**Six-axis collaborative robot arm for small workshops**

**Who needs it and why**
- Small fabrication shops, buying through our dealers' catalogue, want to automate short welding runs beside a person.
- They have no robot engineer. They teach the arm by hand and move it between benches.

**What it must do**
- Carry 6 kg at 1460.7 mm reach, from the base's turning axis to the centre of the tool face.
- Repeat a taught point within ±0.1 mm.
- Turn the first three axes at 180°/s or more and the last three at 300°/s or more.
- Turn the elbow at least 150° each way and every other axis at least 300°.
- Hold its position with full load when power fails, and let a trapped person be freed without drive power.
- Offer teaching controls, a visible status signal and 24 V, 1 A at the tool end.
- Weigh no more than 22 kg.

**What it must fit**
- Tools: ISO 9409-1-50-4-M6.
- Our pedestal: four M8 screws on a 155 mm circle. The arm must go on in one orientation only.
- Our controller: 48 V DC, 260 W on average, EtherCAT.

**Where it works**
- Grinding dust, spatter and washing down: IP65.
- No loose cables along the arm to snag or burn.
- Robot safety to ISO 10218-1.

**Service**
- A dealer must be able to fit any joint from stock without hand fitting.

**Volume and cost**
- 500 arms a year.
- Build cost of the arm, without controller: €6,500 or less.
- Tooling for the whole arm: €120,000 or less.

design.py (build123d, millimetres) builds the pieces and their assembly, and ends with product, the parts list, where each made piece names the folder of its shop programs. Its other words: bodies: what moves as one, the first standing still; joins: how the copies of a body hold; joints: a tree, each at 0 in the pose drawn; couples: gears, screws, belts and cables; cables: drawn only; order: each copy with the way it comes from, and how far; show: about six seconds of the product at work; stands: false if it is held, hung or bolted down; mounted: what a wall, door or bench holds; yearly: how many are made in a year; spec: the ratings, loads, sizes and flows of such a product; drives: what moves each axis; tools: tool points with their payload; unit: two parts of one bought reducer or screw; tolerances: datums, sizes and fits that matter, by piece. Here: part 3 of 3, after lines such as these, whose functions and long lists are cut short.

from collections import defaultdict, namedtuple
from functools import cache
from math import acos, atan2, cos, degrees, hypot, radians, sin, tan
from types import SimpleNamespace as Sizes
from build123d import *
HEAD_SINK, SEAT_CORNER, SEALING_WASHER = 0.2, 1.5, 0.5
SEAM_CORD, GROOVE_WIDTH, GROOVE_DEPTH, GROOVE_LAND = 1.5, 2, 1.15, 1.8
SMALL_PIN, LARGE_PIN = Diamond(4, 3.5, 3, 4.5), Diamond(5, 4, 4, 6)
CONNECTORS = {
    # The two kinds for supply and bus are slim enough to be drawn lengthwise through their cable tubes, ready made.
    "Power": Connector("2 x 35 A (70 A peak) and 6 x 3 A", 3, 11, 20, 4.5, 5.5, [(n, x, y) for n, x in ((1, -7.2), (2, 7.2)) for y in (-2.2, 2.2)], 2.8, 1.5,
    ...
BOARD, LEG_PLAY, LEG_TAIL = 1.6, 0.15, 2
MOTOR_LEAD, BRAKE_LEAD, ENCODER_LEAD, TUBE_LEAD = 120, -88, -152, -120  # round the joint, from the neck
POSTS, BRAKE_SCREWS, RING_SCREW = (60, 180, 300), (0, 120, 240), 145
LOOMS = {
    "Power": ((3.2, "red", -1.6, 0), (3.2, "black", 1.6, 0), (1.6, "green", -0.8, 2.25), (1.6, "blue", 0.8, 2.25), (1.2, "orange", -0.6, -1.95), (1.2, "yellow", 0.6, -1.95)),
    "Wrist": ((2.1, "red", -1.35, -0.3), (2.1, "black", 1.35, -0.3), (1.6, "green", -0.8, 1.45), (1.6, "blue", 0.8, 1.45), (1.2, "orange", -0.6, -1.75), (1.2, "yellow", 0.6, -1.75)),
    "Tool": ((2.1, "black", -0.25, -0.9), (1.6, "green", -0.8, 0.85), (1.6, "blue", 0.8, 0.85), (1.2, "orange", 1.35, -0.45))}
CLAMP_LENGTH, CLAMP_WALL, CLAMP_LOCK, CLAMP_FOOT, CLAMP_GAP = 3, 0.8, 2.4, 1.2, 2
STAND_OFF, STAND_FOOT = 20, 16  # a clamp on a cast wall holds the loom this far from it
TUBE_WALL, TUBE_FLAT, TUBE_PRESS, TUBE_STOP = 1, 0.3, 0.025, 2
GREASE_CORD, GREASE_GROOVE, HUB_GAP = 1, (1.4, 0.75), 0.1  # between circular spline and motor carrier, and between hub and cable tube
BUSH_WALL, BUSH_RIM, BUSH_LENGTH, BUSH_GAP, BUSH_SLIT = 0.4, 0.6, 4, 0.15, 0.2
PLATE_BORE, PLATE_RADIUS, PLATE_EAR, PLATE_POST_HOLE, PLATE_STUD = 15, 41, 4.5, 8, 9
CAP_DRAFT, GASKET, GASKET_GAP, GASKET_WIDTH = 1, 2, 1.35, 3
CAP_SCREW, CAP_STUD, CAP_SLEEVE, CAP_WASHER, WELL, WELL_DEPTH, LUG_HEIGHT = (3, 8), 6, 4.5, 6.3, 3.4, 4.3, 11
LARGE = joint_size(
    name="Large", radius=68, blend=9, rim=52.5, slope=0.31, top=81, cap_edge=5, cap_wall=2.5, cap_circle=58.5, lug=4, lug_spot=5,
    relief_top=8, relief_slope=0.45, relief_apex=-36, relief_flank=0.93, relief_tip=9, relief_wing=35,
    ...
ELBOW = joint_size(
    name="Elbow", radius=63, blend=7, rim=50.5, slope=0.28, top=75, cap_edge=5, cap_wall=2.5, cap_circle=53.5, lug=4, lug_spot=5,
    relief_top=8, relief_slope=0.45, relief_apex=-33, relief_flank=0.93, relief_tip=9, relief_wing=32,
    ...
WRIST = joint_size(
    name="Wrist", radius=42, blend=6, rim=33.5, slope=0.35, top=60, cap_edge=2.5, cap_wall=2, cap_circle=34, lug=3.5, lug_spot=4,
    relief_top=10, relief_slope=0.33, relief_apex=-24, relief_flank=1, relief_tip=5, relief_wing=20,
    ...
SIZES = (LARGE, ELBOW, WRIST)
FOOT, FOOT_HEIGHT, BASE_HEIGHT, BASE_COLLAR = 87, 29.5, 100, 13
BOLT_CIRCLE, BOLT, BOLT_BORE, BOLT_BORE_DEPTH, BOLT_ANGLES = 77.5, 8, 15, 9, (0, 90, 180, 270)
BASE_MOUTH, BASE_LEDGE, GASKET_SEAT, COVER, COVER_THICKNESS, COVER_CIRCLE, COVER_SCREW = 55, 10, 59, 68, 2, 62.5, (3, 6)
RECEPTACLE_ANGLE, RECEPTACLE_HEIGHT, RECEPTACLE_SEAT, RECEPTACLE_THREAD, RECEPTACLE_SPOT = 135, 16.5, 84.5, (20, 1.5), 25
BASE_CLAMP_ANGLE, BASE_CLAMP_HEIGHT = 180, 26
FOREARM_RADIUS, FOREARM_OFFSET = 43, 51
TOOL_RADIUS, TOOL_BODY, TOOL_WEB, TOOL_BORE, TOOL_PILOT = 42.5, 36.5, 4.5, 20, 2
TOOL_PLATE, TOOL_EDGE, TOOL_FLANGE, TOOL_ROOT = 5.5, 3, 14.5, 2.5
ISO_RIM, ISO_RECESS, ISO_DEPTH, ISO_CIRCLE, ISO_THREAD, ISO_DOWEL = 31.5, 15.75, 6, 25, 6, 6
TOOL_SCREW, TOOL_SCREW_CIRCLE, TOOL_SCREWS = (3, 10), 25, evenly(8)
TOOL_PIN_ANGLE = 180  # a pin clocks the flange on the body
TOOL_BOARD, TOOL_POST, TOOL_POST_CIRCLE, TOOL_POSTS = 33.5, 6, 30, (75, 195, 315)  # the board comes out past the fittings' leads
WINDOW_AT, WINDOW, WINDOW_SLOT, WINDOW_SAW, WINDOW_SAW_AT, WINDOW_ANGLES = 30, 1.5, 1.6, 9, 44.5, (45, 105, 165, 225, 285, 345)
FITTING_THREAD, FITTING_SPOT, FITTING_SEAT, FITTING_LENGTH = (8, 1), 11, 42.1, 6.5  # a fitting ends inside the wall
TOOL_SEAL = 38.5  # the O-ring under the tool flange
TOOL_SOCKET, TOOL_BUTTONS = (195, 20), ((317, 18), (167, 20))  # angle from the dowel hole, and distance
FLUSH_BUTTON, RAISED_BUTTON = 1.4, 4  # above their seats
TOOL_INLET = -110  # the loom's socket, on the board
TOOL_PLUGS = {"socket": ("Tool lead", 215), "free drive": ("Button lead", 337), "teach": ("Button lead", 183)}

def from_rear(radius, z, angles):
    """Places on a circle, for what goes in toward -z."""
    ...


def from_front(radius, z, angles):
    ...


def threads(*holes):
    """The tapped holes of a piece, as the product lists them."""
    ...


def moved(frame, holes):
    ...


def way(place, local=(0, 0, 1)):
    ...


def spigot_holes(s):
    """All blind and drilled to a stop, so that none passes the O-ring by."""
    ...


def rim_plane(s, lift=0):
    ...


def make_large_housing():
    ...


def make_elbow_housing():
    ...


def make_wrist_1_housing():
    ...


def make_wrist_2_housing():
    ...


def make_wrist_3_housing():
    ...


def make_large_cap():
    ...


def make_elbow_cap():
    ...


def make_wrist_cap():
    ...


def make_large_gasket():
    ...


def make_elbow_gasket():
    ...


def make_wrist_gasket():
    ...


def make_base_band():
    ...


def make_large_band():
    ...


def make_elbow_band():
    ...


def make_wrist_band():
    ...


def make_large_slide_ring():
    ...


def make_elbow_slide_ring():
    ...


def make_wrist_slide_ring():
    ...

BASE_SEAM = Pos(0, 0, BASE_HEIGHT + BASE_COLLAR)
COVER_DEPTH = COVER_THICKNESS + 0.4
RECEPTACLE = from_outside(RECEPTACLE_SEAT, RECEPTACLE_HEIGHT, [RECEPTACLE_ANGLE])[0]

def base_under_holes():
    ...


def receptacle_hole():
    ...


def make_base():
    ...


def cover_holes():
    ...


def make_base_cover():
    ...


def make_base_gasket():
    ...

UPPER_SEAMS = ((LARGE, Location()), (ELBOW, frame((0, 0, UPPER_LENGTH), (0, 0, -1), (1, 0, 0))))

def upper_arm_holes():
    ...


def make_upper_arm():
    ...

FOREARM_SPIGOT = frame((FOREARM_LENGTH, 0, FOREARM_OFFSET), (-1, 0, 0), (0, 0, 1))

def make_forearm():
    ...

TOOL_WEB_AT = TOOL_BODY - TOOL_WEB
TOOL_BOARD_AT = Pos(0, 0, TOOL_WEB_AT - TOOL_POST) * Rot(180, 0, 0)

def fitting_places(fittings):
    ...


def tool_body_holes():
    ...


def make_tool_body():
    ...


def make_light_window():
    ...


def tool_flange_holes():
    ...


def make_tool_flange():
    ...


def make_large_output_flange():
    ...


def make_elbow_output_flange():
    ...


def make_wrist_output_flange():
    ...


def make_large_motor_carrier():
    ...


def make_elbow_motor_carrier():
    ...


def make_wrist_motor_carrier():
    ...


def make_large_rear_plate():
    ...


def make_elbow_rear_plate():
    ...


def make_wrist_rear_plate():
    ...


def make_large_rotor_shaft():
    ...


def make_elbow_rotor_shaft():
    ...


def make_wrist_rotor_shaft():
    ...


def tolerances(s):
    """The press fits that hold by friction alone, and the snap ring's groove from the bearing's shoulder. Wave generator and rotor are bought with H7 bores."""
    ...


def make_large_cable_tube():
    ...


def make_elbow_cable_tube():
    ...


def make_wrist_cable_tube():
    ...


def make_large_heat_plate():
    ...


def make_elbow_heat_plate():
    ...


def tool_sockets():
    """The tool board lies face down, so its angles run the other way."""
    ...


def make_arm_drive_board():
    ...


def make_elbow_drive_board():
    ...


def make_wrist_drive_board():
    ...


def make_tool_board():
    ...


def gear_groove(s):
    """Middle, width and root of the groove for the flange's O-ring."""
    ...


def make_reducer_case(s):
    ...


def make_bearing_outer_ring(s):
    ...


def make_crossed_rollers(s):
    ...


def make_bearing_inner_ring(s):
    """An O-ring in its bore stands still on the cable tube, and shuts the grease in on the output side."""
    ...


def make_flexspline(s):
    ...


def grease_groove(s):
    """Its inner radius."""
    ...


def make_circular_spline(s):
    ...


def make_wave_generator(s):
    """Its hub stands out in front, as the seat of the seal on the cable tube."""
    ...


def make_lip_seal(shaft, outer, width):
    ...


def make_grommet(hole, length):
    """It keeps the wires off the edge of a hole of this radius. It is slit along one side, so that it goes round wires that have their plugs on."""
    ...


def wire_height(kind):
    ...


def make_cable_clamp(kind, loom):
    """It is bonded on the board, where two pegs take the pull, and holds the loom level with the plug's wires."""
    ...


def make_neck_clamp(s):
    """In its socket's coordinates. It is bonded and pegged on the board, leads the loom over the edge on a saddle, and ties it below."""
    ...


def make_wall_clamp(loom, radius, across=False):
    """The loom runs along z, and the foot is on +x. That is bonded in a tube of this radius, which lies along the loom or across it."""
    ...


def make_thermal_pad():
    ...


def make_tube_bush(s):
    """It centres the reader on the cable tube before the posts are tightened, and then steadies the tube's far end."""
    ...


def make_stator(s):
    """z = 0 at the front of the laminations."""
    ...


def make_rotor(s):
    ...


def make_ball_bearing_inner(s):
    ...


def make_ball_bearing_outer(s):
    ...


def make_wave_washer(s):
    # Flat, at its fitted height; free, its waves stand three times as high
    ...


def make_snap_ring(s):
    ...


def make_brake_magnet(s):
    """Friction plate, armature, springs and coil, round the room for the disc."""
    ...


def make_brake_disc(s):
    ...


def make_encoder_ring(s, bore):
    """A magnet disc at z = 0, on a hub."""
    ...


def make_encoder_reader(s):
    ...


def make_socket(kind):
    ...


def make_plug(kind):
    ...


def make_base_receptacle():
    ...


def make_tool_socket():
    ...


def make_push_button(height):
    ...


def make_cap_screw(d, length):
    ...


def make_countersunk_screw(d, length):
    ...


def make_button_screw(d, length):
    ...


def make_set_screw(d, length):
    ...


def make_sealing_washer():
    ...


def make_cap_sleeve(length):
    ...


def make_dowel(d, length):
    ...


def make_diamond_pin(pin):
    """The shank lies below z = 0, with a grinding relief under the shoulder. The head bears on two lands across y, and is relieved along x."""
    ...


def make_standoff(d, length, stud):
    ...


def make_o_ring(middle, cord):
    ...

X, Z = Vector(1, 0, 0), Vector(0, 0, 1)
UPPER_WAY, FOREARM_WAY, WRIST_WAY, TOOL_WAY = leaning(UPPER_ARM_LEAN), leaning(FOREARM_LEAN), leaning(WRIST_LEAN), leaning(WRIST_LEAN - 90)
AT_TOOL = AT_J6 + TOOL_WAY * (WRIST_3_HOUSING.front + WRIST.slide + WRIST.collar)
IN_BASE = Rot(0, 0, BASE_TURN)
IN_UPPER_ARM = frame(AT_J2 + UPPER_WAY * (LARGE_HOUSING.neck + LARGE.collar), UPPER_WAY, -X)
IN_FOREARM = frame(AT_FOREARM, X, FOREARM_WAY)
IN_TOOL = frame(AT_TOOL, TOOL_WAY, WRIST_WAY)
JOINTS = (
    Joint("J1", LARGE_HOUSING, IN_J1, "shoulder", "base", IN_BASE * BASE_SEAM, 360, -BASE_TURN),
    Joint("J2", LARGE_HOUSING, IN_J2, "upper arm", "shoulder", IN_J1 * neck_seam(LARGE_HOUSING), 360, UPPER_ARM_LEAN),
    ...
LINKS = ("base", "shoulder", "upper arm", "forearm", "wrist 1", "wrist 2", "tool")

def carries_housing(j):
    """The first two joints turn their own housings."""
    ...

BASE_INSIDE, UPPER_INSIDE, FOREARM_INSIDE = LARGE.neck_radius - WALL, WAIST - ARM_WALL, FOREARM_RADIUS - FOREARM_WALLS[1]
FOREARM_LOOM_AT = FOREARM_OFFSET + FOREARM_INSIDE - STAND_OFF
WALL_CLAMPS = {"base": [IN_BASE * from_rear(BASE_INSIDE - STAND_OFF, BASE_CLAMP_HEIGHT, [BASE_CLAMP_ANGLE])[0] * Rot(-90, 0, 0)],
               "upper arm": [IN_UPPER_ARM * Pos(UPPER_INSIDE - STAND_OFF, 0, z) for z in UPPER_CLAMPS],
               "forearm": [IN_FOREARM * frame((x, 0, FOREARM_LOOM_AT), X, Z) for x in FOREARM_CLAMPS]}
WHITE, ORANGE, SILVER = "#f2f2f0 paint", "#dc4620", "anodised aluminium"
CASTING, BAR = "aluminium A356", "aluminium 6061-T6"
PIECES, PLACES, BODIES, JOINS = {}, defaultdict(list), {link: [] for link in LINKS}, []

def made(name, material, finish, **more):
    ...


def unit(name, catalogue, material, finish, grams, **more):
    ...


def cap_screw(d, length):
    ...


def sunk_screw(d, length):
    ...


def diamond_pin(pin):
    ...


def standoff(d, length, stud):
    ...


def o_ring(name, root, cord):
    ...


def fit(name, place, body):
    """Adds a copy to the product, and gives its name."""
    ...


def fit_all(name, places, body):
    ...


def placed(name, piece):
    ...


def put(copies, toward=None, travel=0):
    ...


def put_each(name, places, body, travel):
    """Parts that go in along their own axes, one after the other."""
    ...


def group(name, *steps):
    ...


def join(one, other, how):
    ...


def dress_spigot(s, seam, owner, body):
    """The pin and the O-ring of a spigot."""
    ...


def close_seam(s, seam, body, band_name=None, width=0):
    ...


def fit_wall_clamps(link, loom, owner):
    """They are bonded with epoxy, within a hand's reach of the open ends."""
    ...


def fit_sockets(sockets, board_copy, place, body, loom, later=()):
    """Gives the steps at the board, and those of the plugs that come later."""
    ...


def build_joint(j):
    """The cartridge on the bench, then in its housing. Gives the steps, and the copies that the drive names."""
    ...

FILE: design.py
def close_cap(j):
    s, rear = j.housing.size, way(j.place)
    gasket = fit(made(f"{s.name} gasket", "foam", f"{ORANGE} rubber"), j.place * rim_plane(s, (GASKET_GAP - GASKET) / 2).location, j.link)
    lid = fit(made(f"{s.name} cap", "PC-ABS V0", f"{ORANGE} plastic"), j.place, j.link)
    wells = [j.place * at for at in from_rear(s.cap_circle, s.top - WELL_DEPTH, POSTS)]
    sleeves = fit_all(unit(f"Cap sleeve {s.cap_wall:g}", f"compression limiter {CAP_SCREW[0] + 0.2} x {CAP_SLEEVE} x {s.cap_wall:g}", "stainless steel 304", "stainless steel",
                           round(0.06 * s.cap_wall, 2)), [at * Pos(0, 0, -s.cap_wall) for at in wells], j.link)
    for sleeve in sleeves:
        join(sleeve, lid, "press")
    washers = fit_all(unit("Sealing washer M3", f"rubber-coated steel sealing washer {CAP_SCREW[0]} x {CAP_WASHER} x {SEALING_WASHER}", "stainless steel 304", "black rubber", 0.08),
                      wells, j.link)
    screws = fit_all(cap_screw(*CAP_SCREW), [at * Pos(0, 0, SEALING_WASHER) for at in wells], j.link)  # dry: threadlocker would crack the plastic
    # The gasket is closed-cell EPDM sponge, and its adhesive backing keeps it on the rim until the cap is on
    return [put(gasket, rear, 55), group(f"{j.name} cap", put(lid), put(sleeves, rear, 10)), put(f"@{j.name} cap", rear, 55), put(washers, rear, 20), put(screws, rear, 20)]


def build_base():
    shell = fit(made("Base", CASTING, WHITE, threads=threads(*base_under_holes(), receptacle_hole())), IN_BASE, "base")
    d, pitch = RECEPTACLE_THREAD
    plug = unit("Base receptacle", "M23 hybrid receptacle 60 V, 4 x 30 A (two to a pole) and 6 x 3 A, IP67", "brass C360", "nickel", 60,
                threads=[{"male": True, "d": d, "pitch": pitch, "from": [0, 0, 0], "to": [0, 0, -8]}])
    cover_at = IN_BASE * Pos(0, 0, COVER_DEPTH - COVER_THICKNESS)
    gasket = fit(made("Base gasket", "foam", "black rubber"), IN_BASE * Pos(0, 0, COVER_DEPTH - (GASKET - GASKET_GAP) / 2), "base")
    cover = fit(made("Base cover", "aluminium 5052-H32", SILVER), cover_at, "base")
    screws = fit_all(sunk_screw(*COVER_SCREW), [cover_at * at for at in cover_holes()[0].places], "base")
    return group("base", put(shell), *put_each(plug, [IN_BASE * RECEPTACLE], "base", 20), *fit_wall_clamps("base", "Power", shell),
                 put(gasket, -Z, 10), put(cover, -Z, 10), put(screws, -Z, 15))


def build_tool():
    shell = fit(made("Tool body", BAR, SILVER, threads=threads(*tool_body_holes())), IN_TOOL, "tool")
    flange = fit(made("Tool flange", BAR, SILVER, threads=threads(*tool_flange_holes())), IN_TOOL * Pos(0, 0, TOOL_BODY), "tool")
    inside = lambda radius, z, angles: [IN_TOOL * at for at in from_front(radius, z, angles)]
    seal = fit(o_ring("Tool O ring", TOOL_SEAL, SEAM_CORD), IN_TOOL * Pos(0, 0, TOOL_BODY - GROOVE_DEPTH / 2), "tool")
    pin = fit(diamond_pin(SMALL_PIN), IN_TOOL * from_rear(TOOL_SCREW_CIRCLE, TOOL_BODY, [TOOL_PIN_ANGLE])[0], "tool")
    join(pin, shell, "press")
    steps = [put(shell), put(pin, TOOL_WAY, 10), put(seal, TOOL_WAY, 5), put(flange, TOOL_WAY, 15),
             put(fit_all(cap_screw(*TOOL_SCREW), inside(TOOL_SCREW_CIRCLE, TOOL_WEB_AT, TOOL_SCREWS), "tool"), -TOOL_WAY, 55)]
    for at in from_rear(WINDOW_SAW_AT, WINDOW_AT - WINDOW / 2, WINDOW_ANGLES):
        window = fit(made("Light window", "acrylic", "#35c9a8 plastic"), IN_TOOL * at, "tool")
        join(window, shell, "glue")
        steps.append(put(window, way(IN_TOOL * at, (1, 0, 0)), 12))
    posts = fit_all(standoff(WRIST.post_screw, TOOL_POST, WRIST.post_stud), inside(TOOL_POST_CIRCLE, TOOL_WEB_AT, TOOL_POSTS), "tool")
    board_copy = fit(made("Tool board", "FR4", "green"), IN_TOOL * TOOL_BOARD_AT, "tool")
    screws = fit_all(cap_screw(WRIST.post_screw, WRIST.board_screw), inside(TOOL_POST_CIRCLE, TOOL_WEB_AT - TOOL_POST - BOARD, TOOL_POSTS), "tool")
    thread = [{"male": True, "d": FITTING_THREAD[0], "pitch": FITTING_THREAD[1], "from": [0, 0, 0], "to": [0, 0, -FITTING_LENGTH]}]
    socket = unit("Tool socket", "M8 panel socket 30 V 1.5 A, 8 poles, IP67", "brass C360", "nickel", 5, threads=thread)
    buttons = [unit(f"{kind} push button", f"{kind.lower()} push button M8, 24 V 0.1 A, IP67", "stainless steel 304", finish, 3, threads=thread)
               for kind, finish in (("Flush", "stainless steel"), ("Raised", "blackened steel"))]
    on_board, plugs = fit_sockets(tool_sockets(), board_copy, IN_TOOL * TOOL_BOARD_AT, "tool", "Tool", TOOL_PLUGS)
    # Each fitting's lead goes through its hole plug first, turns with it while it is screwed in, and is then plugged from the open collar.
    return group("tool", *steps, put(posts, -TOOL_WAY, 50), group("tool board", put(board_copy), *on_board), put("@tool board", -TOOL_WAY, 45), put(screws, -TOOL_WAY, 45),
                 *[put(fit(name, IN_TOOL * at, "tool"), way(IN_TOOL * at), 15) for name, at in zip([socket, *buttons], fitting_places([TOOL_SOCKET, *TOOL_BUTTONS]))],
                 *plugs)


def build_robot():
    j1, j2, j3, j4, j5, j6 = JOINTS
    (g1, g2, g3, g4, g5, g6), named = zip(*map(build_joint, JOINTS))
    upper_seams, wrist_seam = [IN_UPPER_ARM * seam for _, seam in UPPER_SEAMS], IN_FOREARM * FOREARM_SPIGOT
    upper = fit(made("Upper arm", CASTING, WHITE, threads=threads(*upper_arm_holes())), IN_UPPER_ARM, "upper arm")
    fore = fit(made("Forearm", CASTING, WHITE, threads=threads(*moved(FOREARM_SPIGOT, spigot_holes(WRIST)))), IN_FOREARM, "forearm")
    r3, r4, r5, r6 = (put(n.slide, -way(j.place), 25) for j, n in zip(JOINTS, named) if not carries_housing(j))
    return named, [
        build_base(), put("@base"),
        g1, put("@J1", Z, 40), *close_seam(LARGE, j1.seam, "base", "Base band", BASE_COLLAR),
        g2, put("@J2", -X, 40), *close_seam(LARGE, j2.seam, "shoulder"),
        group("upper arm", put(upper), *dress_spigot(LARGE, upper_seams[0], upper, "upper arm"), *dress_spigot(ELBOW, upper_seams[1], upper, "upper arm"),
              *fit_wall_clamps("upper arm", "Power", upper)),
        put("@upper arm", UPPER_WAY, 40), *close_seam(LARGE, upper_seams[0], "upper arm"),
        g3, put("@J3", UPPER_WAY, 40), *close_seam(ELBOW, upper_seams[1], "upper arm"), r3,
        group("forearm", put(fore), *dress_spigot(WRIST, wrist_seam, fore, "forearm"), *fit_wall_clamps("forearm", "Wrist", fore)),
        put("@forearm", X, 40), *close_seam(ELBOW, j3.seam, "forearm"),
        g4, put("@J4", FOREARM_WAY, 30), *close_seam(WRIST, wrist_seam, "forearm"), r4,
        g5, put("@J5", -X, 30), *close_seam(WRIST, j4.seam, "wrist 1"), r5,
        g6, put("@J6", WRIST_WAY, 30), *close_seam(WRIST, j5.seam, "wrist 2"), r6,
        build_tool(), put("@tool", TOOL_WAY, 30), *close_seam(WRIST, j6.seam, "tool"),
        *[step for j in JOINTS for step in close_cap(j)]]


NAMED, ORDER = build_robot()

# ---------------------------------------------------------------- wiring

UP, DOWN, OUT, IN, LEFT, RIGHT = (0, 0, 1), (0, 0, -1), (1, 0, 0), (-1, 0, 0), (0, 1, 0), (0, -1, 0)
PAIR = ((1.2, "red", -0.7, 0), (1.2, "black", 0.7, 0))
TOOL_LEAD = ((1.2, "red", -1.5, 0), (1.6, "grey", 0, 0), (1.2, "black", 1.5, 0))
# A loom is tied in front of the plug at each end, and is free between. Beyond each tube it lies in a loose turn, which winds and unwinds with the joint,
# gives the millimetre that twisting takes up, and lets the seam be drawn apart. The elbow turns less far, and has the forearm's bend for that.
BASE_COIL_RISE, BASE_COIL_END = 7, 20  # in a quarter turn, and the x and y at which it turns in to the axis
TOOL_COIL, TOOL_COIL_AT = 26, 13.6
Station = namedtuple("Station", "body place at heading")


def backward(stations):
    return [s._replace(heading=tuple(-v for v in s.heading)) for s in reversed(stations)]


def laid(stations, wires):
    """Wires (diameter, colour, place in the bundle) through the stations. The bundle begins flat along the first place's y, and bends without twisting."""
    frames, side, before = [], way(stations[0].place, LEFT), None
    for s in stations:
        heading = way(s.place, s.heading).normalized()
        if before is not None:
            side -= (before + heading) * (side.dot(heading) / (1 + before.dot(heading)))
        frames.append((s.body, (s.place * Pos(*s.at)).position, heading, side))
        before = heading
    return [{"d": d, "finish": f"{colour} rubber", "through": [[body, at + y * across + heading.cross(y) * up, heading] for body, at, heading, y in frames]}
            for d, colour, across, up in wires]


def over_the_edge(j, place, kind, face):
    """From a plug at the board's edge, out and down between cartridge and housing."""
    s = j.housing.size
    level = s.board_at + BOARD + wire_height(kind)
    return [Station(j.link, place, (face, 0, level), OUT), Station(j.link, place, (s.cable_way, 0, level - s.cable_way + face), DOWN)]


def in_joint(j, angle=0):
    return j.place * Pos(0, 0, -j.housing.front) * Rot(0, 0, angle)


def neck_clamp(j):
    """From the neck's plug over the saddle and through the tie."""
    s = j.housing.size
    plug, tie = over_the_edge(j, in_joint(j), s.neck_plug, s.plug_face)
    return [plug, tie, tie._replace(at=(*tie.at[:2], tie.at[2] - CLAMP_LENGTH))]


def neck_to_link(j, inside):
    """Out of the neck, in line with the clamps in a link of this inner radius."""
    tied, level = neck_clamp(j), j.housing.front + inside - STAND_OFF
    radius, _, z = tied[-1].at
    return [*tied, Station(j.link, in_joint(j), (radius + z - level, 0, level), OUT)]


def neck_to_joint(j):
    """In a loose spiral across the neck, to the mouth of the joint that is seated in it."""
    s, r = j.housing.size, j.housing.size.tube_bend
    spiral = ((-2 * r, r, DOWN), (0, -r, LEFT), (2 * r, r, UP), (r, 2 * r, RIGHT), (0, r, DOWN))
    return [*neck_clamp(j), *(Station(j.link, j.place, (s.cable_way, y, z), heading) for y, z, heading in spiral), Station(j.link, j.place, (s.cable_way + r, 0, 0), OUT)]


def through_tube(j):
    """From the plug through its clamp, and down the cable tube."""
    s, place = j.housing.size, in_joint(j, TUBE_LEAD)
    level = s.board_at + BOARD + wire_height(s.tube_plug)
    return [Station(j.link, place, (s.tube_bend + CLAMP_LENGTH + CLAMP_GAP, 0, level), IN), Station(j.link, place, (s.tube_bend, 0, level), IN),
            Station(j.link, place, (0, 0, level - s.tube_bend), DOWN), Station(j.output, j.seam * Pos(0, 0, s.slide), (0, 0, s.hub_at), DOWN)]


def through_clamps(link):
    return [Station(link, at, (0, 0, 0), UP) for at in WALL_CLAMPS[link]]


def in_base():
    """From the receptacle through the clamp, once round the base, and up into the first joint."""
    at = lambda angle: IN_BASE * Rot(0, 0, angle)
    coil, quarters = BASE_INSIDE - STAND_OFF, range(1, 5)
    top = BASE_CLAMP_HEIGHT + len(quarters) * BASE_COIL_RISE
    return [Station("base", at(RECEPTACLE_ANGLE), (RECEPTACLE_SEAT - 8, 0, RECEPTACLE_HEIGHT), IN),
            Station("base", at(RECEPTACLE_ANGLE), (BASE_MOUTH, 0, BASE_CLAMP_HEIGHT - 3), (-1, 0, 0.2)), *through_clamps("base"),
            *(Station("base", at(BASE_CLAMP_ANGLE + 90 * k), (coil, 0, BASE_CLAMP_HEIGHT + k * BASE_COIL_RISE), (0, 1, 0.1)) for k in quarters),
            Station("base", at(BASE_CLAMP_ANGLE), (BASE_COIL_END, BASE_COIL_END, top + BASE_COIL_RISE), (-1, -0.3, 0.3)),
            Station("base", IN_BASE * BASE_SEAM, (0, 0, LARGE.slide + LARGE.tube_front - TUBE_STOP - BUSH_LENGTH), UP)]


def at_tool_plug(name, out=0):
    kind, at = tool_sockets()[name]
    return Station("tool", IN_TOOL * TOOL_BOARD_AT * at, (CONNECTORS[kind].depth / 2 + out, 0, wire_height(kind)), OUT)


def in_tool():
    """From the last joint's mouth once round the tool body, and through the clamp to the plug. Drawn out, it lets the tool end hang 120 mm off its seam."""
    place, bend, r = IN_TOOL * Rot(0, 0, -TOOL_INLET), WRIST.tube_bend - 1, TOOL_COIL
    coil = ((0, -bend, RIGHT), (r / 2, -bend - r / 2, OUT), (r, 0, LEFT), (0, r, IN), (bend - r - 3, r / 2, RIGHT))
    return [Station("tool", place, (0, 0, TOOL_COIL_AT - bend), UP), *(Station("tool", place, (x, y, TOOL_COIL_AT), heading) for x, y, heading in coil),
            Station("tool", place, (-bend, 0, TOOL_COIL_AT + 4), (1, 0, 0.25)), *backward([at_tool_plug("tube"), at_tool_plug("tube", CLAMP_GAP + CLAMP_LENGTH)])]


def joint_leads(j):
    s, cables = j.housing.size, []
    phases = [(s.motor_wire, colour, k * (s.motor_wire + 0.2), 0) for k, colour in enumerate(("yellow", "green", "blue"), -1)]
    for angle, kind, face, radius, z, wires in (
            (MOTOR_LEAD, s.motor_plug, s.motor_face, s.stator - 1.6, s.leads_at, [*phases, (1, "white", s.motor_wire / 2, s.motor_wire / 2 + 0.3)]),
            (BRAKE_LEAD, "Two pole", s.plug_face, s.brake, s.brake_at + s.brake_length / 2, PAIR),
            (ENCODER_LEAD, "Signal", s.plug_face, s.post_circle + 3.5, s.reader_at + s.reader / 2, [(1.8, "grey", 0, 0)])):
        place = in_joint(j, angle)
        start, corner = over_the_edge(j, place, kind, face)
        turn = z + s.cable_way - radius
        straight = [Station(j.link, place, (s.cable_way, 0, turn), DOWN)] if turn < corner.at[2] - 3 else []
        middle = corner if straight else corner._replace(at=(s.cable_way, 0, (start.at[2] + z) / 2))
        cables += laid([start, middle, *straight, Station(j.link, place, (radius, 0, z), IN)], wires)
    return cables


def wiring():
    j1, j2, j3, j4, j5, j6 = JOINTS
    heavy, light = LOOMS["Power"], LOOMS["Wrist"]
    elbow = [Station("forearm", IN_FOREARM, (0, 0, FOREARM_OFFSET / 2), UP), Station("forearm", IN_FOREARM, (FOREARM_OFFSET, 0, FOREARM_LOOM_AT), (1, 0, 0.2))]
    runs = [(in_base() + backward(through_tube(j1)), heavy), (neck_to_joint(j1) + backward(through_tube(j2)), heavy),
            (neck_to_link(j2, UPPER_INSIDE) + through_clamps("upper arm") + backward(neck_to_link(j3, UPPER_INSIDE)), heavy),
            (neck_to_link(j4, FOREARM_INSIDE) + backward(through_tube(j3) + elbow + through_clamps("forearm")), light),
            (neck_to_joint(j5) + backward(through_tube(j4)), light), (neck_to_joint(j6) + backward(through_tube(j5)), light), (through_tube(j6) + in_tool(), LOOMS["Tool"])]
    for name, at in zip(TOOL_PLUGS, fitting_places([TOOL_SOCKET, *TOOL_BUTTONS])):
        runs.append(([at_tool_plug(name), Station("tool", IN_TOOL * at, (0, 0, -FITTING_LENGTH), UP)], TOOL_LEAD if name == "socket" else PAIR))
    return [cable for stations, wires in runs for cable in laid(stations, wires)] + [cable for j in JOINTS for cable in joint_leads(j)]


def axis_of(j):
    return way(j.place)


if __name__ == "__main__":
    assembly = Compound(children=[
        *placed("Arm drive board", make_arm_drive_board()),  # Arm drive board
        *placed("Base", make_base()),  # Base
        *placed("Base band", make_base_band()),  # Base band
        *placed("Base cover", make_base_cover()),  # Base cover

        *placed("Base gasket", make_base_gasket()),  # Base gasket
        *placed("Elbow band", make_elbow_band()),  # Elbow band
        *placed("Elbow cable tube", make_elbow_cable_tube()),  # Elbow cable tube
        *placed("Elbow cap", make_elbow_cap()),  # Elbow cap
        *placed("Elbow drive board", make_elbow_drive_board()),  # Elbow drive board
        *placed("Elbow gasket", make_elbow_gasket()),  # Elbow gasket
        *placed("Elbow heat plate", make_elbow_heat_plate()),  # Elbow heat plate
        *placed("Elbow housing", make_elbow_housing()),  # Elbow housing
        *placed("Elbow motor carrier", make_elbow_motor_carrier()),  # Elbow motor carrier
        *placed("Elbow output flange", make_elbow_output_flange()),  # Elbow output flange
        *placed("Elbow rear plate", make_elbow_rear_plate()),  # Elbow rear plate
        *placed("Elbow rotor shaft", make_elbow_rotor_shaft()),  # Elbow rotor shaft
        *placed("Elbow slide ring", make_elbow_slide_ring()),  # Elbow slide ring
        *placed("Forearm", make_forearm()),  # Forearm
        *placed("Large band", make_large_band()),  # Large band
        *placed("Large cable tube", make_large_cable_tube()),  # Large cable tube
        *placed("Large cap", make_large_cap()),  # Large cap
        *placed("Large gasket", make_large_gasket()),  # Large gasket
        *placed("Large heat plate", make_large_heat_plate()),  # Large heat plate
        *placed("Large housing", make_large_housing()),  # Large housing
        *placed("Large motor carrier", make_large_motor_carrier()),  # Large motor carrier
        *placed("Large output flange", make_large_output_flange()),  # Large output flange
        *placed("Large rear plate", make_large_rear_plate()),  # Large rear plate
        *placed("Large rotor shaft", make_large_rotor_shaft()),  # Large rotor shaft
        *placed("Large slide ring", make_large_slide_ring()),  # Large slide ring
        *placed("Light window", make_light_window()),  # Light window
        *placed("Tool board", make_tool_board()),  # Tool board
        *placed("Tool body", make_tool_body()),  # Tool body
        *placed("Tool flange", make_tool_flange()),  # Tool flange
        *placed("Upper arm", make_upper_arm()),  # Upper arm
        *placed("Wrist 1 housing", make_wrist_1_housing()),  # Wrist 1 housing
        *placed("Wrist 2 housing", make_wrist_2_housing()),  # Wrist 2 housing
        *placed("Wrist 3 housing", make_wrist_3_housing()),  # Wrist 3 housing
        *placed("Wrist band", make_wrist_band()),  # Wrist band
        *placed("Wrist cable tube", make_wrist_cable_tube()),  # Wrist cable tube
        *placed("Wrist cap", make_wrist_cap()),  # Wrist cap
        *placed("Wrist drive board", make_wrist_drive_board()),  # Wrist drive board
        *placed("Wrist gasket", make_wrist_gasket()),  # Wrist gasket
        *placed("Wrist motor carrier", make_wrist_motor_carrier()),  # Wrist motor carrier
        *placed("Wrist output flange", make_wrist_output_flange()),  # Wrist output flange
        *placed("Wrist rear plate", make_wrist_rear_plate()),  # Wrist rear plate
        *placed("Wrist rotor shaft", make_wrist_rotor_shaft()),  # Wrist rotor shaft
        *placed("Wrist slide ring", make_wrist_slide_ring()),  # Wrist slide ring
        *placed("Arm bearing inner ring", make_ball_bearing_inner(LARGE)),  # Arm bearing inner ring
        *placed("Arm bearing outer ring", make_ball_bearing_outer(LARGE)),  # Arm bearing outer ring
        *placed("Arm brake disc", make_brake_disc(LARGE)),  # Arm brake disc
        *placed("Arm brake magnet", make_brake_magnet(LARGE)),  # Arm brake magnet
        *placed("Arm cable bush", make_grommet(LARGE.tube - TUBE_WALL, BUSH_LENGTH)),  # Arm cable bush
        *placed("Arm encoder reader", make_encoder_reader(LARGE)),  # Arm encoder reader
        *placed("Arm input seal", make_lip_seal(LARGE.shaft_end, *LARGE.input_seal)),  # Arm input seal
        *placed("Arm lead bush", make_grommet(LARGE.lead_hole / 2, LARGE.carrier_wall - 0.1)),  # Arm lead bush
        *placed("Arm motor encoder ring", make_encoder_ring(LARGE, LARGE.shaft_end)),  # Arm motor encoder ring
        *placed("Arm output encoder ring", make_encoder_ring(LARGE, LARGE.tube)),  # Arm output encoder ring
        *placed("Arm snap ring", make_snap_ring(LARGE)),  # Arm snap ring
        *placed("Arm tube bush", make_tube_bush(LARGE)),  # Arm tube bush
        *placed("Arm tube O ring", make_o_ring(LARGE.tube + GREASE_GROOVE[1] / 2, GREASE_CORD)),  # Arm tube O ring
        *placed("Arm tube seal", make_lip_seal(LARGE.tube, LARGE.shaft_end, LARGE.tube_seal)),  # Arm tube seal
        *placed("Arm wave washer", make_wave_washer(LARGE)),  # Arm wave washer
        *placed("Base receptacle", make_base_receptacle()),  # Base receptacle
        *placed("Cap sleeve 2", make_cap_sleeve(WRIST.cap_wall)),  # Cap sleeve 2
        *placed("Cap sleeve 2.5", make_cap_sleeve(LARGE.cap_wall)),  # Cap sleeve 2.5
        *placed("Elbow brake disc", make_brake_disc(ELBOW)),  # Elbow brake disc
        *placed("Elbow brake magnet", make_brake_magnet(ELBOW)),  # Elbow brake magnet
        *placed("Elbow circular spline", make_circular_spline(ELBOW)),  # Elbow circular spline
        *placed("Elbow crossed rollers", make_crossed_rollers(ELBOW)),  # Elbow crossed rollers
        *placed("Elbow flexspline", make_flexspline(ELBOW)),  # Elbow flexspline
        *placed("Elbow grease O ring", make_o_ring(grease_groove(ELBOW) + GREASE_CORD / 2, GREASE_CORD)),  # Elbow grease O ring
        *placed("Elbow hub O ring", make_o_ring(ELBOW.hub + GROOVE_DEPTH / 2, SEAM_CORD)),  # Elbow hub O ring
        *placed("Elbow output bearing inner ring", make_bearing_inner_ring(ELBOW)),  # Elbow output bearing inner ring
        *placed("Elbow output bearing outer ring", make_bearing_outer_ring(ELBOW)),  # Elbow output bearing outer ring
        *placed("Elbow output seal", make_lip_seal(ELBOW.hub, *ELBOW.output_seal)),  # Elbow output seal
        *placed("Elbow reducer case", make_reducer_case(ELBOW)),  # Elbow reducer case
        *placed("Elbow reducer O ring", make_o_ring((ELBOW.gear_flange + gear_groove(ELBOW)[2]) / 2, ELBOW.gear_cord)),  # Elbow reducer O ring
        *placed("Elbow rotor", make_rotor(ELBOW)),  # Elbow rotor
        *placed("Elbow seam O ring", make_o_ring(ELBOW.gland - GROOVE_DEPTH / 2, SEAM_CORD)),  # Elbow seam O ring
        *placed("Elbow stator", make_stator(ELBOW)),  # Elbow stator
        *placed("Elbow wave generator", make_wave_generator(ELBOW)),  # Elbow wave generator
        *placed("Large circular spline", make_circular_spline(LARGE)),  # Large circular spline
        *placed("Large crossed rollers", make_crossed_rollers(LARGE)),  # Large crossed rollers
        *placed("Large flexspline", make_flexspline(LARGE)),  # Large flexspline
        *placed("Large grease O ring", make_o_ring(grease_groove(LARGE) + GREASE_CORD / 2, GREASE_CORD)),  # Large grease O ring
        *placed("Large hub O ring", make_o_ring(LARGE.hub + GROOVE_DEPTH / 2, SEAM_CORD)),  # Large hub O ring
        *placed("Large output bearing inner ring", make_bearing_inner_ring(LARGE)),  # Large output bearing inner ring
        *placed("Large output bearing outer ring", make_bearing_outer_ring(LARGE)),  # Large output bearing outer ring
        *placed("Large output seal", make_lip_seal(LARGE.hub, *LARGE.output_seal)),  # Large output seal
        *placed("Large reducer case", make_reducer_case(LARGE)),  # Large reducer case
        *placed("Large reducer O ring", make_o_ring((LARGE.gear_flange + gear_groove(LARGE)[2]) / 2, LARGE.gear_cord)),  # Large reducer O ring
        *placed("Large rotor", make_rotor(LARGE)),  # Large rotor
        *placed("Large seam O ring", make_o_ring(LARGE.gland - GROOVE_DEPTH / 2, SEAM_CORD)),  # Large seam O ring
        *placed("Large stator", make_stator(LARGE)),  # Large stator
        *placed("Large wave generator", make_wave_generator(LARGE)),  # Large wave generator
        *placed("Motor plug", make_plug("Motor")),  # Motor plug
        *placed("Motor socket", make_socket("Motor")),  # Motor socket
        *placed("Base loom clamp", make_wall_clamp("Power", BASE_INSIDE, across=True)),  # Base loom clamp
        *placed("Upper arm loom clamp", make_wall_clamp("Power", UPPER_INSIDE)),  # Upper arm loom clamp
        *placed("Forearm loom clamp", make_wall_clamp("Wrist", FOREARM_INSIDE)),  # Forearm loom clamp
        *placed("Power loom clamp", make_cable_clamp("Power", "Power")),  # Power loom clamp
        *placed("Power neck clamp", make_neck_clamp(LARGE)),  # Power neck clamp
        *placed("Power plug", make_plug("Power")),  # Power plug
        *placed("Power socket", make_socket("Power")),  # Power socket
        *placed("Flush push button", make_push_button(FLUSH_BUTTON)),  # Flush push button
        *placed("Raised push button", make_push_button(RAISED_BUTTON)),  # Raised push button
        *placed("Sealing washer M3", make_sealing_washer()),  # Sealing washer M3
        *placed("Signal plug", make_plug("Signal")),  # Signal plug
        *placed("Signal socket", make_socket("Signal")),  # Signal socket
        *placed("Thermal pad", make_thermal_pad()),  # Thermal pad
        *placed("Button lead plug", make_plug("Button lead")),  # Button lead plug
        *placed("Button lead socket", make_socket("Button lead")),  # Button lead socket
        *placed("Tool lead plug", make_plug("Tool lead")),  # Tool lead plug
        *placed("Tool lead socket", make_socket("Tool lead")),  # Tool lead socket
        *placed("Tool loom clamp", make_cable_clamp("Wrist", "Tool")),  # Tool loom clamp
        *placed("Tool O ring", make_o_ring(TOOL_SEAL + SEAM_CORD / 2, SEAM_CORD)),  # Tool O ring
        *placed("Tool socket", make_tool_socket()),  # Tool socket
        *placed("Two pole plug", make_plug("Two pole")),  # Two pole plug
        *placed("Two pole socket", make_socket("Two pole")),  # Two pole socket
        *placed("Wrist bearing inner ring", make_ball_bearing_inner(WRIST)),  # Wrist bearing inner ring
        *placed("Wrist bearing outer ring", make_ball_bearing_outer(WRIST)),  # Wrist bearing outer ring
        *placed("Wrist brake disc", make_brake_disc(WRIST)),  # Wrist brake disc
        *placed("Wrist brake magnet", make_brake_magnet(WRIST)),  # Wrist brake magnet
        *placed("Wrist cable bush", make_grommet(WRIST.tube - TUBE_WALL, BUSH_LENGTH)),  # Wrist cable bush
        *placed("Wrist circular spline", make_circular_spline(WRIST)),  # Wrist circular spline
        *placed("Wrist crossed rollers", make_crossed_rollers(WRIST)),  # Wrist crossed rollers
        *placed("Wrist encoder reader", make_encoder_reader(WRIST)),  # Wrist encoder reader
        *placed("Wrist flexspline", make_flexspline(WRIST)),  # Wrist flexspline
        *placed("Wrist grease O ring", make_o_ring(grease_groove(WRIST) + GREASE_CORD / 2, GREASE_CORD)),  # Wrist grease O ring
        *placed("Wrist hub O ring", make_o_ring(WRIST.hub + GROOVE_DEPTH / 2, SEAM_CORD)),  # Wrist hub O ring
        *placed("Wrist input seal", make_lip_seal(WRIST.shaft_end, *WRIST.input_seal)),  # Wrist input seal
        *placed("Wrist lead bush", make_grommet(WRIST.lead_hole / 2, WRIST.carrier_wall - 0.1)),  # Wrist lead bush
        *placed("Wrist motor encoder ring", make_encoder_ring(WRIST, WRIST.shaft_end)),  # Wrist motor encoder ring
        *placed("Wrist loom clamp", make_cable_clamp("Wrist", "Wrist")),  # Wrist loom clamp
        *placed("Wrist neck clamp", make_neck_clamp(WRIST)),  # Wrist neck clamp
        *placed("Wrist motor plug", make_plug("Wrist motor")),  # Wrist motor plug
        *placed("Wrist motor socket", make_socket("Wrist motor")),  # Wrist motor socket
        *placed("Wrist output bearing inner ring", make_bearing_inner_ring(WRIST)),  # Wrist output bearing inner ring
        *placed("Wrist output bearing outer ring", make_bearing_outer_ring(WRIST)),  # Wrist output bearing outer ring
        *placed("Wrist output encoder ring", make_encoder_ring(WRIST, WRIST.tube)),  # Wrist output encoder ring
        *placed("Wrist output seal", make_lip_seal(WRIST.hub, *WRIST.output_seal)),  # Wrist output seal
        *placed("Wrist reducer case", make_reducer_case(WRIST)),  # Wrist reducer case
        *placed("Wrist plug", make_plug("Wrist")),  # Wrist plug
        *placed("Wrist reducer O ring", make_o_ring((WRIST.gear_flange + gear_groove(WRIST)[2]) / 2, WRIST.gear_cord)),  # Wrist reducer O ring
        *placed("Wrist rotor", make_rotor(WRIST)),  # Wrist rotor
        *placed("Wrist seam O ring", make_o_ring(WRIST.gland - GROOVE_DEPTH / 2, SEAM_CORD)),  # Wrist seam O ring
        *placed("Wrist snap ring", make_snap_ring(WRIST)),  # Wrist snap ring
        *placed("Wrist socket", make_socket("Wrist")),  # Wrist socket
        *placed("Wrist stator", make_stator(WRIST)),  # Wrist stator
        *placed("Wrist tube bush", make_tube_bush(WRIST)),  # Wrist tube bush
        *placed("Wrist tube O ring", make_o_ring(WRIST.tube + GREASE_GROOVE[1] / 2, GREASE_CORD)),  # Wrist tube O ring
        *placed("Wrist tube seal", make_lip_seal(WRIST.tube, WRIST.shaft_end, WRIST.tube_seal)),  # Wrist tube seal
        *placed("Wrist wave generator", make_wave_generator(WRIST)),  # Wrist wave generator
        *placed("Wrist wave washer", make_wave_washer(WRIST)),  # Wrist wave washer
        *placed("Button screw M3x8", make_button_screw(3, 8)),  # Button screw M3x8
        *placed("Button screw M5x10", make_button_screw(5, 10)),  # Button screw M5x10
        *placed("Cap screw M2.5x12", make_cap_screw(2.5, 12)),  # Cap screw M2.5x12
        *placed("Cap screw M2.5x5", make_cap_screw(2.5, 5)),  # Cap screw M2.5x5
        *placed("Cap screw M2x8", make_cap_screw(2, 8)),  # Cap screw M2x8
        *placed("Cap screw M3x10", make_cap_screw(3, 10)),  # Cap screw M3x10
        *placed("Cap screw M3x16", make_cap_screw(3, 16)),  # Cap screw M3x16
        *placed("Cap screw M3x8", make_cap_screw(3, 8)),  # Cap screw M3x8
        *placed("Cap screw M4x10", make_cap_screw(4, 10)),  # Cap screw M4x10
        *placed("Cap screw M4x12", make_cap_screw(4, 12)),  # Cap screw M4x12
        *placed("Cap screw M6x16", make_cap_screw(6, 16)),  # Cap screw M6x16
        *placed("Cap screw M8x16", make_cap_screw(8, 16)),  # Cap screw M8x16
        *placed("Countersunk screw M2.5x6", make_countersunk_screw(2.5, 6)),  # Countersunk screw M2.5x6
        *placed("Countersunk screw M3x6", make_countersunk_screw(3, 6)),  # Countersunk screw M3x6
        *placed("Countersunk screw M3x8", make_countersunk_screw(3, 8)),  # Countersunk screw M3x8
        *placed("Diamond pin 4x8", make_diamond_pin(SMALL_PIN)),  # Diamond pin 4x8
        *placed("Diamond pin 5x10", make_diamond_pin(LARGE_PIN)),  # Diamond pin 5x10
        *placed("Dowel 3x10", make_dowel(3, 10)),  # Dowel 3x10
        *placed("Dowel 3x8", make_dowel(3, 8)),  # Dowel 3x8
        *placed("Set screw M2x3", make_set_screw(2, 3)),  # Set screw M2x3
        *placed("Set screw M3x4", make_set_screw(3, 4)),  # Set screw M3x4
        *placed("Standoff M2.5x6", make_standoff(2.5, 6, WRIST.post_stud)),  # Standoff M2.5x6
        *placed("Standoff M2.5x7", make_standoff(2.5, 7, WRIST.post_stud)),  # Standoff M2.5x7
        *placed("Standoff M3x10", make_standoff(3, 10, LARGE.post_stud)),  # Standoff M3x10
        *placed("Standoff M3x12", make_standoff(3, 12, LARGE.post_stud)),  # Standoff M3x12
        *placed("Standoff M3x13", make_standoff(3, 13, PLATE_STUD)),  # Standoff M3x13
        *placed("Standoff M3x15", make_standoff(3, 15, CAP_STUD)),  # Standoff M3x15
        *placed("Standoff M3x25", make_standoff(3, 25, ELBOW.post_stud)),  # Standoff M3x25
        *placed("Standoff M3x30", make_standoff(3, 30, CAP_STUD)),  # Standoff M3x30
        *placed("Standoff M3x35", make_standoff(3, 35, CAP_STUD)),  # Standoff M3x35
    ])

product = {
    "name": "Six-axis collaborative robot arm",
    "yearly": 500,
    "pieces": PIECES,
    "bodies": BODIES,
    "joins": JOINS,
    "tolerances": {name: bands for s in SIZES for name, bands in tolerances(s).items()},
    # The ranges are the controller's, counted from this pose; there are no hard stops.
    "joints": [{"name": j.name, "type": "hinge", "on": LINKS[k], "moves": LINKS[k + 1], "at": j.place.position, "axis": axis_of(j),
                "range": [-j.limit - j.angle, j.limit - j.angle]} for k, j in enumerate(JOINTS)]
    + [{"name": f"{j.name} rotor", "type": "hinge", "on": j.link, "moves": f"{j.name} rotor", "at": j.place.position, "axis": axis_of(j)} for j in JOINTS],
    "couples": [{"follows": f"{j.name} rotor", "drive": j.name, "ratio": j.housing.size.ratio * (1 if carries_housing(j) else -1),
                 "between": [n.cam, n.cup], "unit": True} for j, n in zip(JOINTS, NAMED)],
    # Rated: no more than motor torque x ratio x the efficiency at speed (0.7 at 120:1, 0.75 at 80:1), and under the reducer's limit for mean torque.
    # Peak: within the reducer's limit for starts and stops. At full speed each motor asks 42 V at most.
    # The brakes hold 384, 192 and 50 N m at the joint, so they slip before a reducer's peak; weight and payload ask 190, 80 and 11.
    "drives": [{"joint": j.name, "by": [n.stator, n.rotor], "rated": j.housing.size.rated, "peak": j.housing.size.peak, "speed": j.housing.size.speed, "brake": True}
               for j, n in zip(JOINTS, NAMED)],
    "tools": [{"on": "Tool flange-1", "at": AT_TOOL + TOOL_WAY * (TOOL_BODY + TOOL_FLANGE), "payload_kg": 6}],
    # Rails: three of 48 V from the controller (220 V, 260 W mean) with one return (black), by the base receptacle and from board to board.
    #   Run rail (yellow): 1.2 A, two safety relays and a 2 A fuse. It alone feeds the gate drivers and the brakes.
    #   Logic rail (orange): 1.1 A and a 2 A fuse, always on. Each board makes 3.3 V 0.5 A of it; the tool board also 24 V 1.5 A, limited and fused, for the tool alone.
    #   The mains earth and the braking resistor are in the controller. The arm carries only extra-low voltage:
    #   the receptacle's shell earths the base, no earth wire crosses the joints, and a torch must be insulated from the flange.
    # EtherCAT (green and blue pairs) enters J1 and J2 by their tubes and the others by their necks, always at port A.
    #   Every port is isolated by transformers (1500 V) behind common-mode chokes, and has a clamp array before its PHY.
    # Motors: the bridge on the joint's own board, by the yellow, green and blue wires (for a second at most: J1 and J2 47 A, J3 21 A, wrist 10 A).
    #   The white lead is the winding's thermistor; another lies at the bridge, and the processor lowers the current by both.
    # Brakes: two switches in series on the same board, by the red and black pair. Encoders: the processor's SPI, by the grey cable.
    #   The output ring is absolute within one turn; the processor stores which turn it is, and the angle at which the joint was mastered.
    # Tool socket and the two buttons: the tool board, by red and black pairs, and a grey cable for the socket's signals. There is no fan.
    # The stop button is on the pendant. The drives ramp down (15 degrees at J2 from the tool's top speed of 3 m/s); after half a second at most the controller
    #   opens run and motor rails, whatever the drives do. Bridges and brakes then go dead by hardware, and a turning motor can't feed them. The tool keeps its power.
    # To free the arm without drive power: with run and logic rails alone, from the controller or a battery, the button under a cap lifts that brake while it is held.
    "cables": wiring(),
    # The looms are threaded before their slit bushes go in and each seam is closed; their ties are drawn tight, and the base cover goes on
    "order": ORDER,
    "show": [{"move": {"J1": -35, "J2": -65, "J3": 25, "J4": 30, "J5": 25, "J6": 90}, "seconds": 1.6},
             {"move": {"J1": -35, "J2": -85, "J3": 32, "J4": 52, "J5": 0, "J6": 180}, "seconds": 1},
             {"move": {"J1": 30, "J2": -85, "J3": 32, "J4": 52, "J5": -20, "J6": -190}, "seconds": 2, "steady": True},
             {"move": {j.name: 0 for j in JOINTS}, "seconds": 1.6}],
    "stands": False,
    "mounted": ["Base-1"],
    "spec": {"grams": 22000, "volts": 48, "watts": 260, "ip": 65, "mates": [["Tool flange-1", f"PCD {2 * ISO_CIRCLE}"], ["Base-1", f"PCD {2 * BOLT_CIRCLE:g}"]]},
}
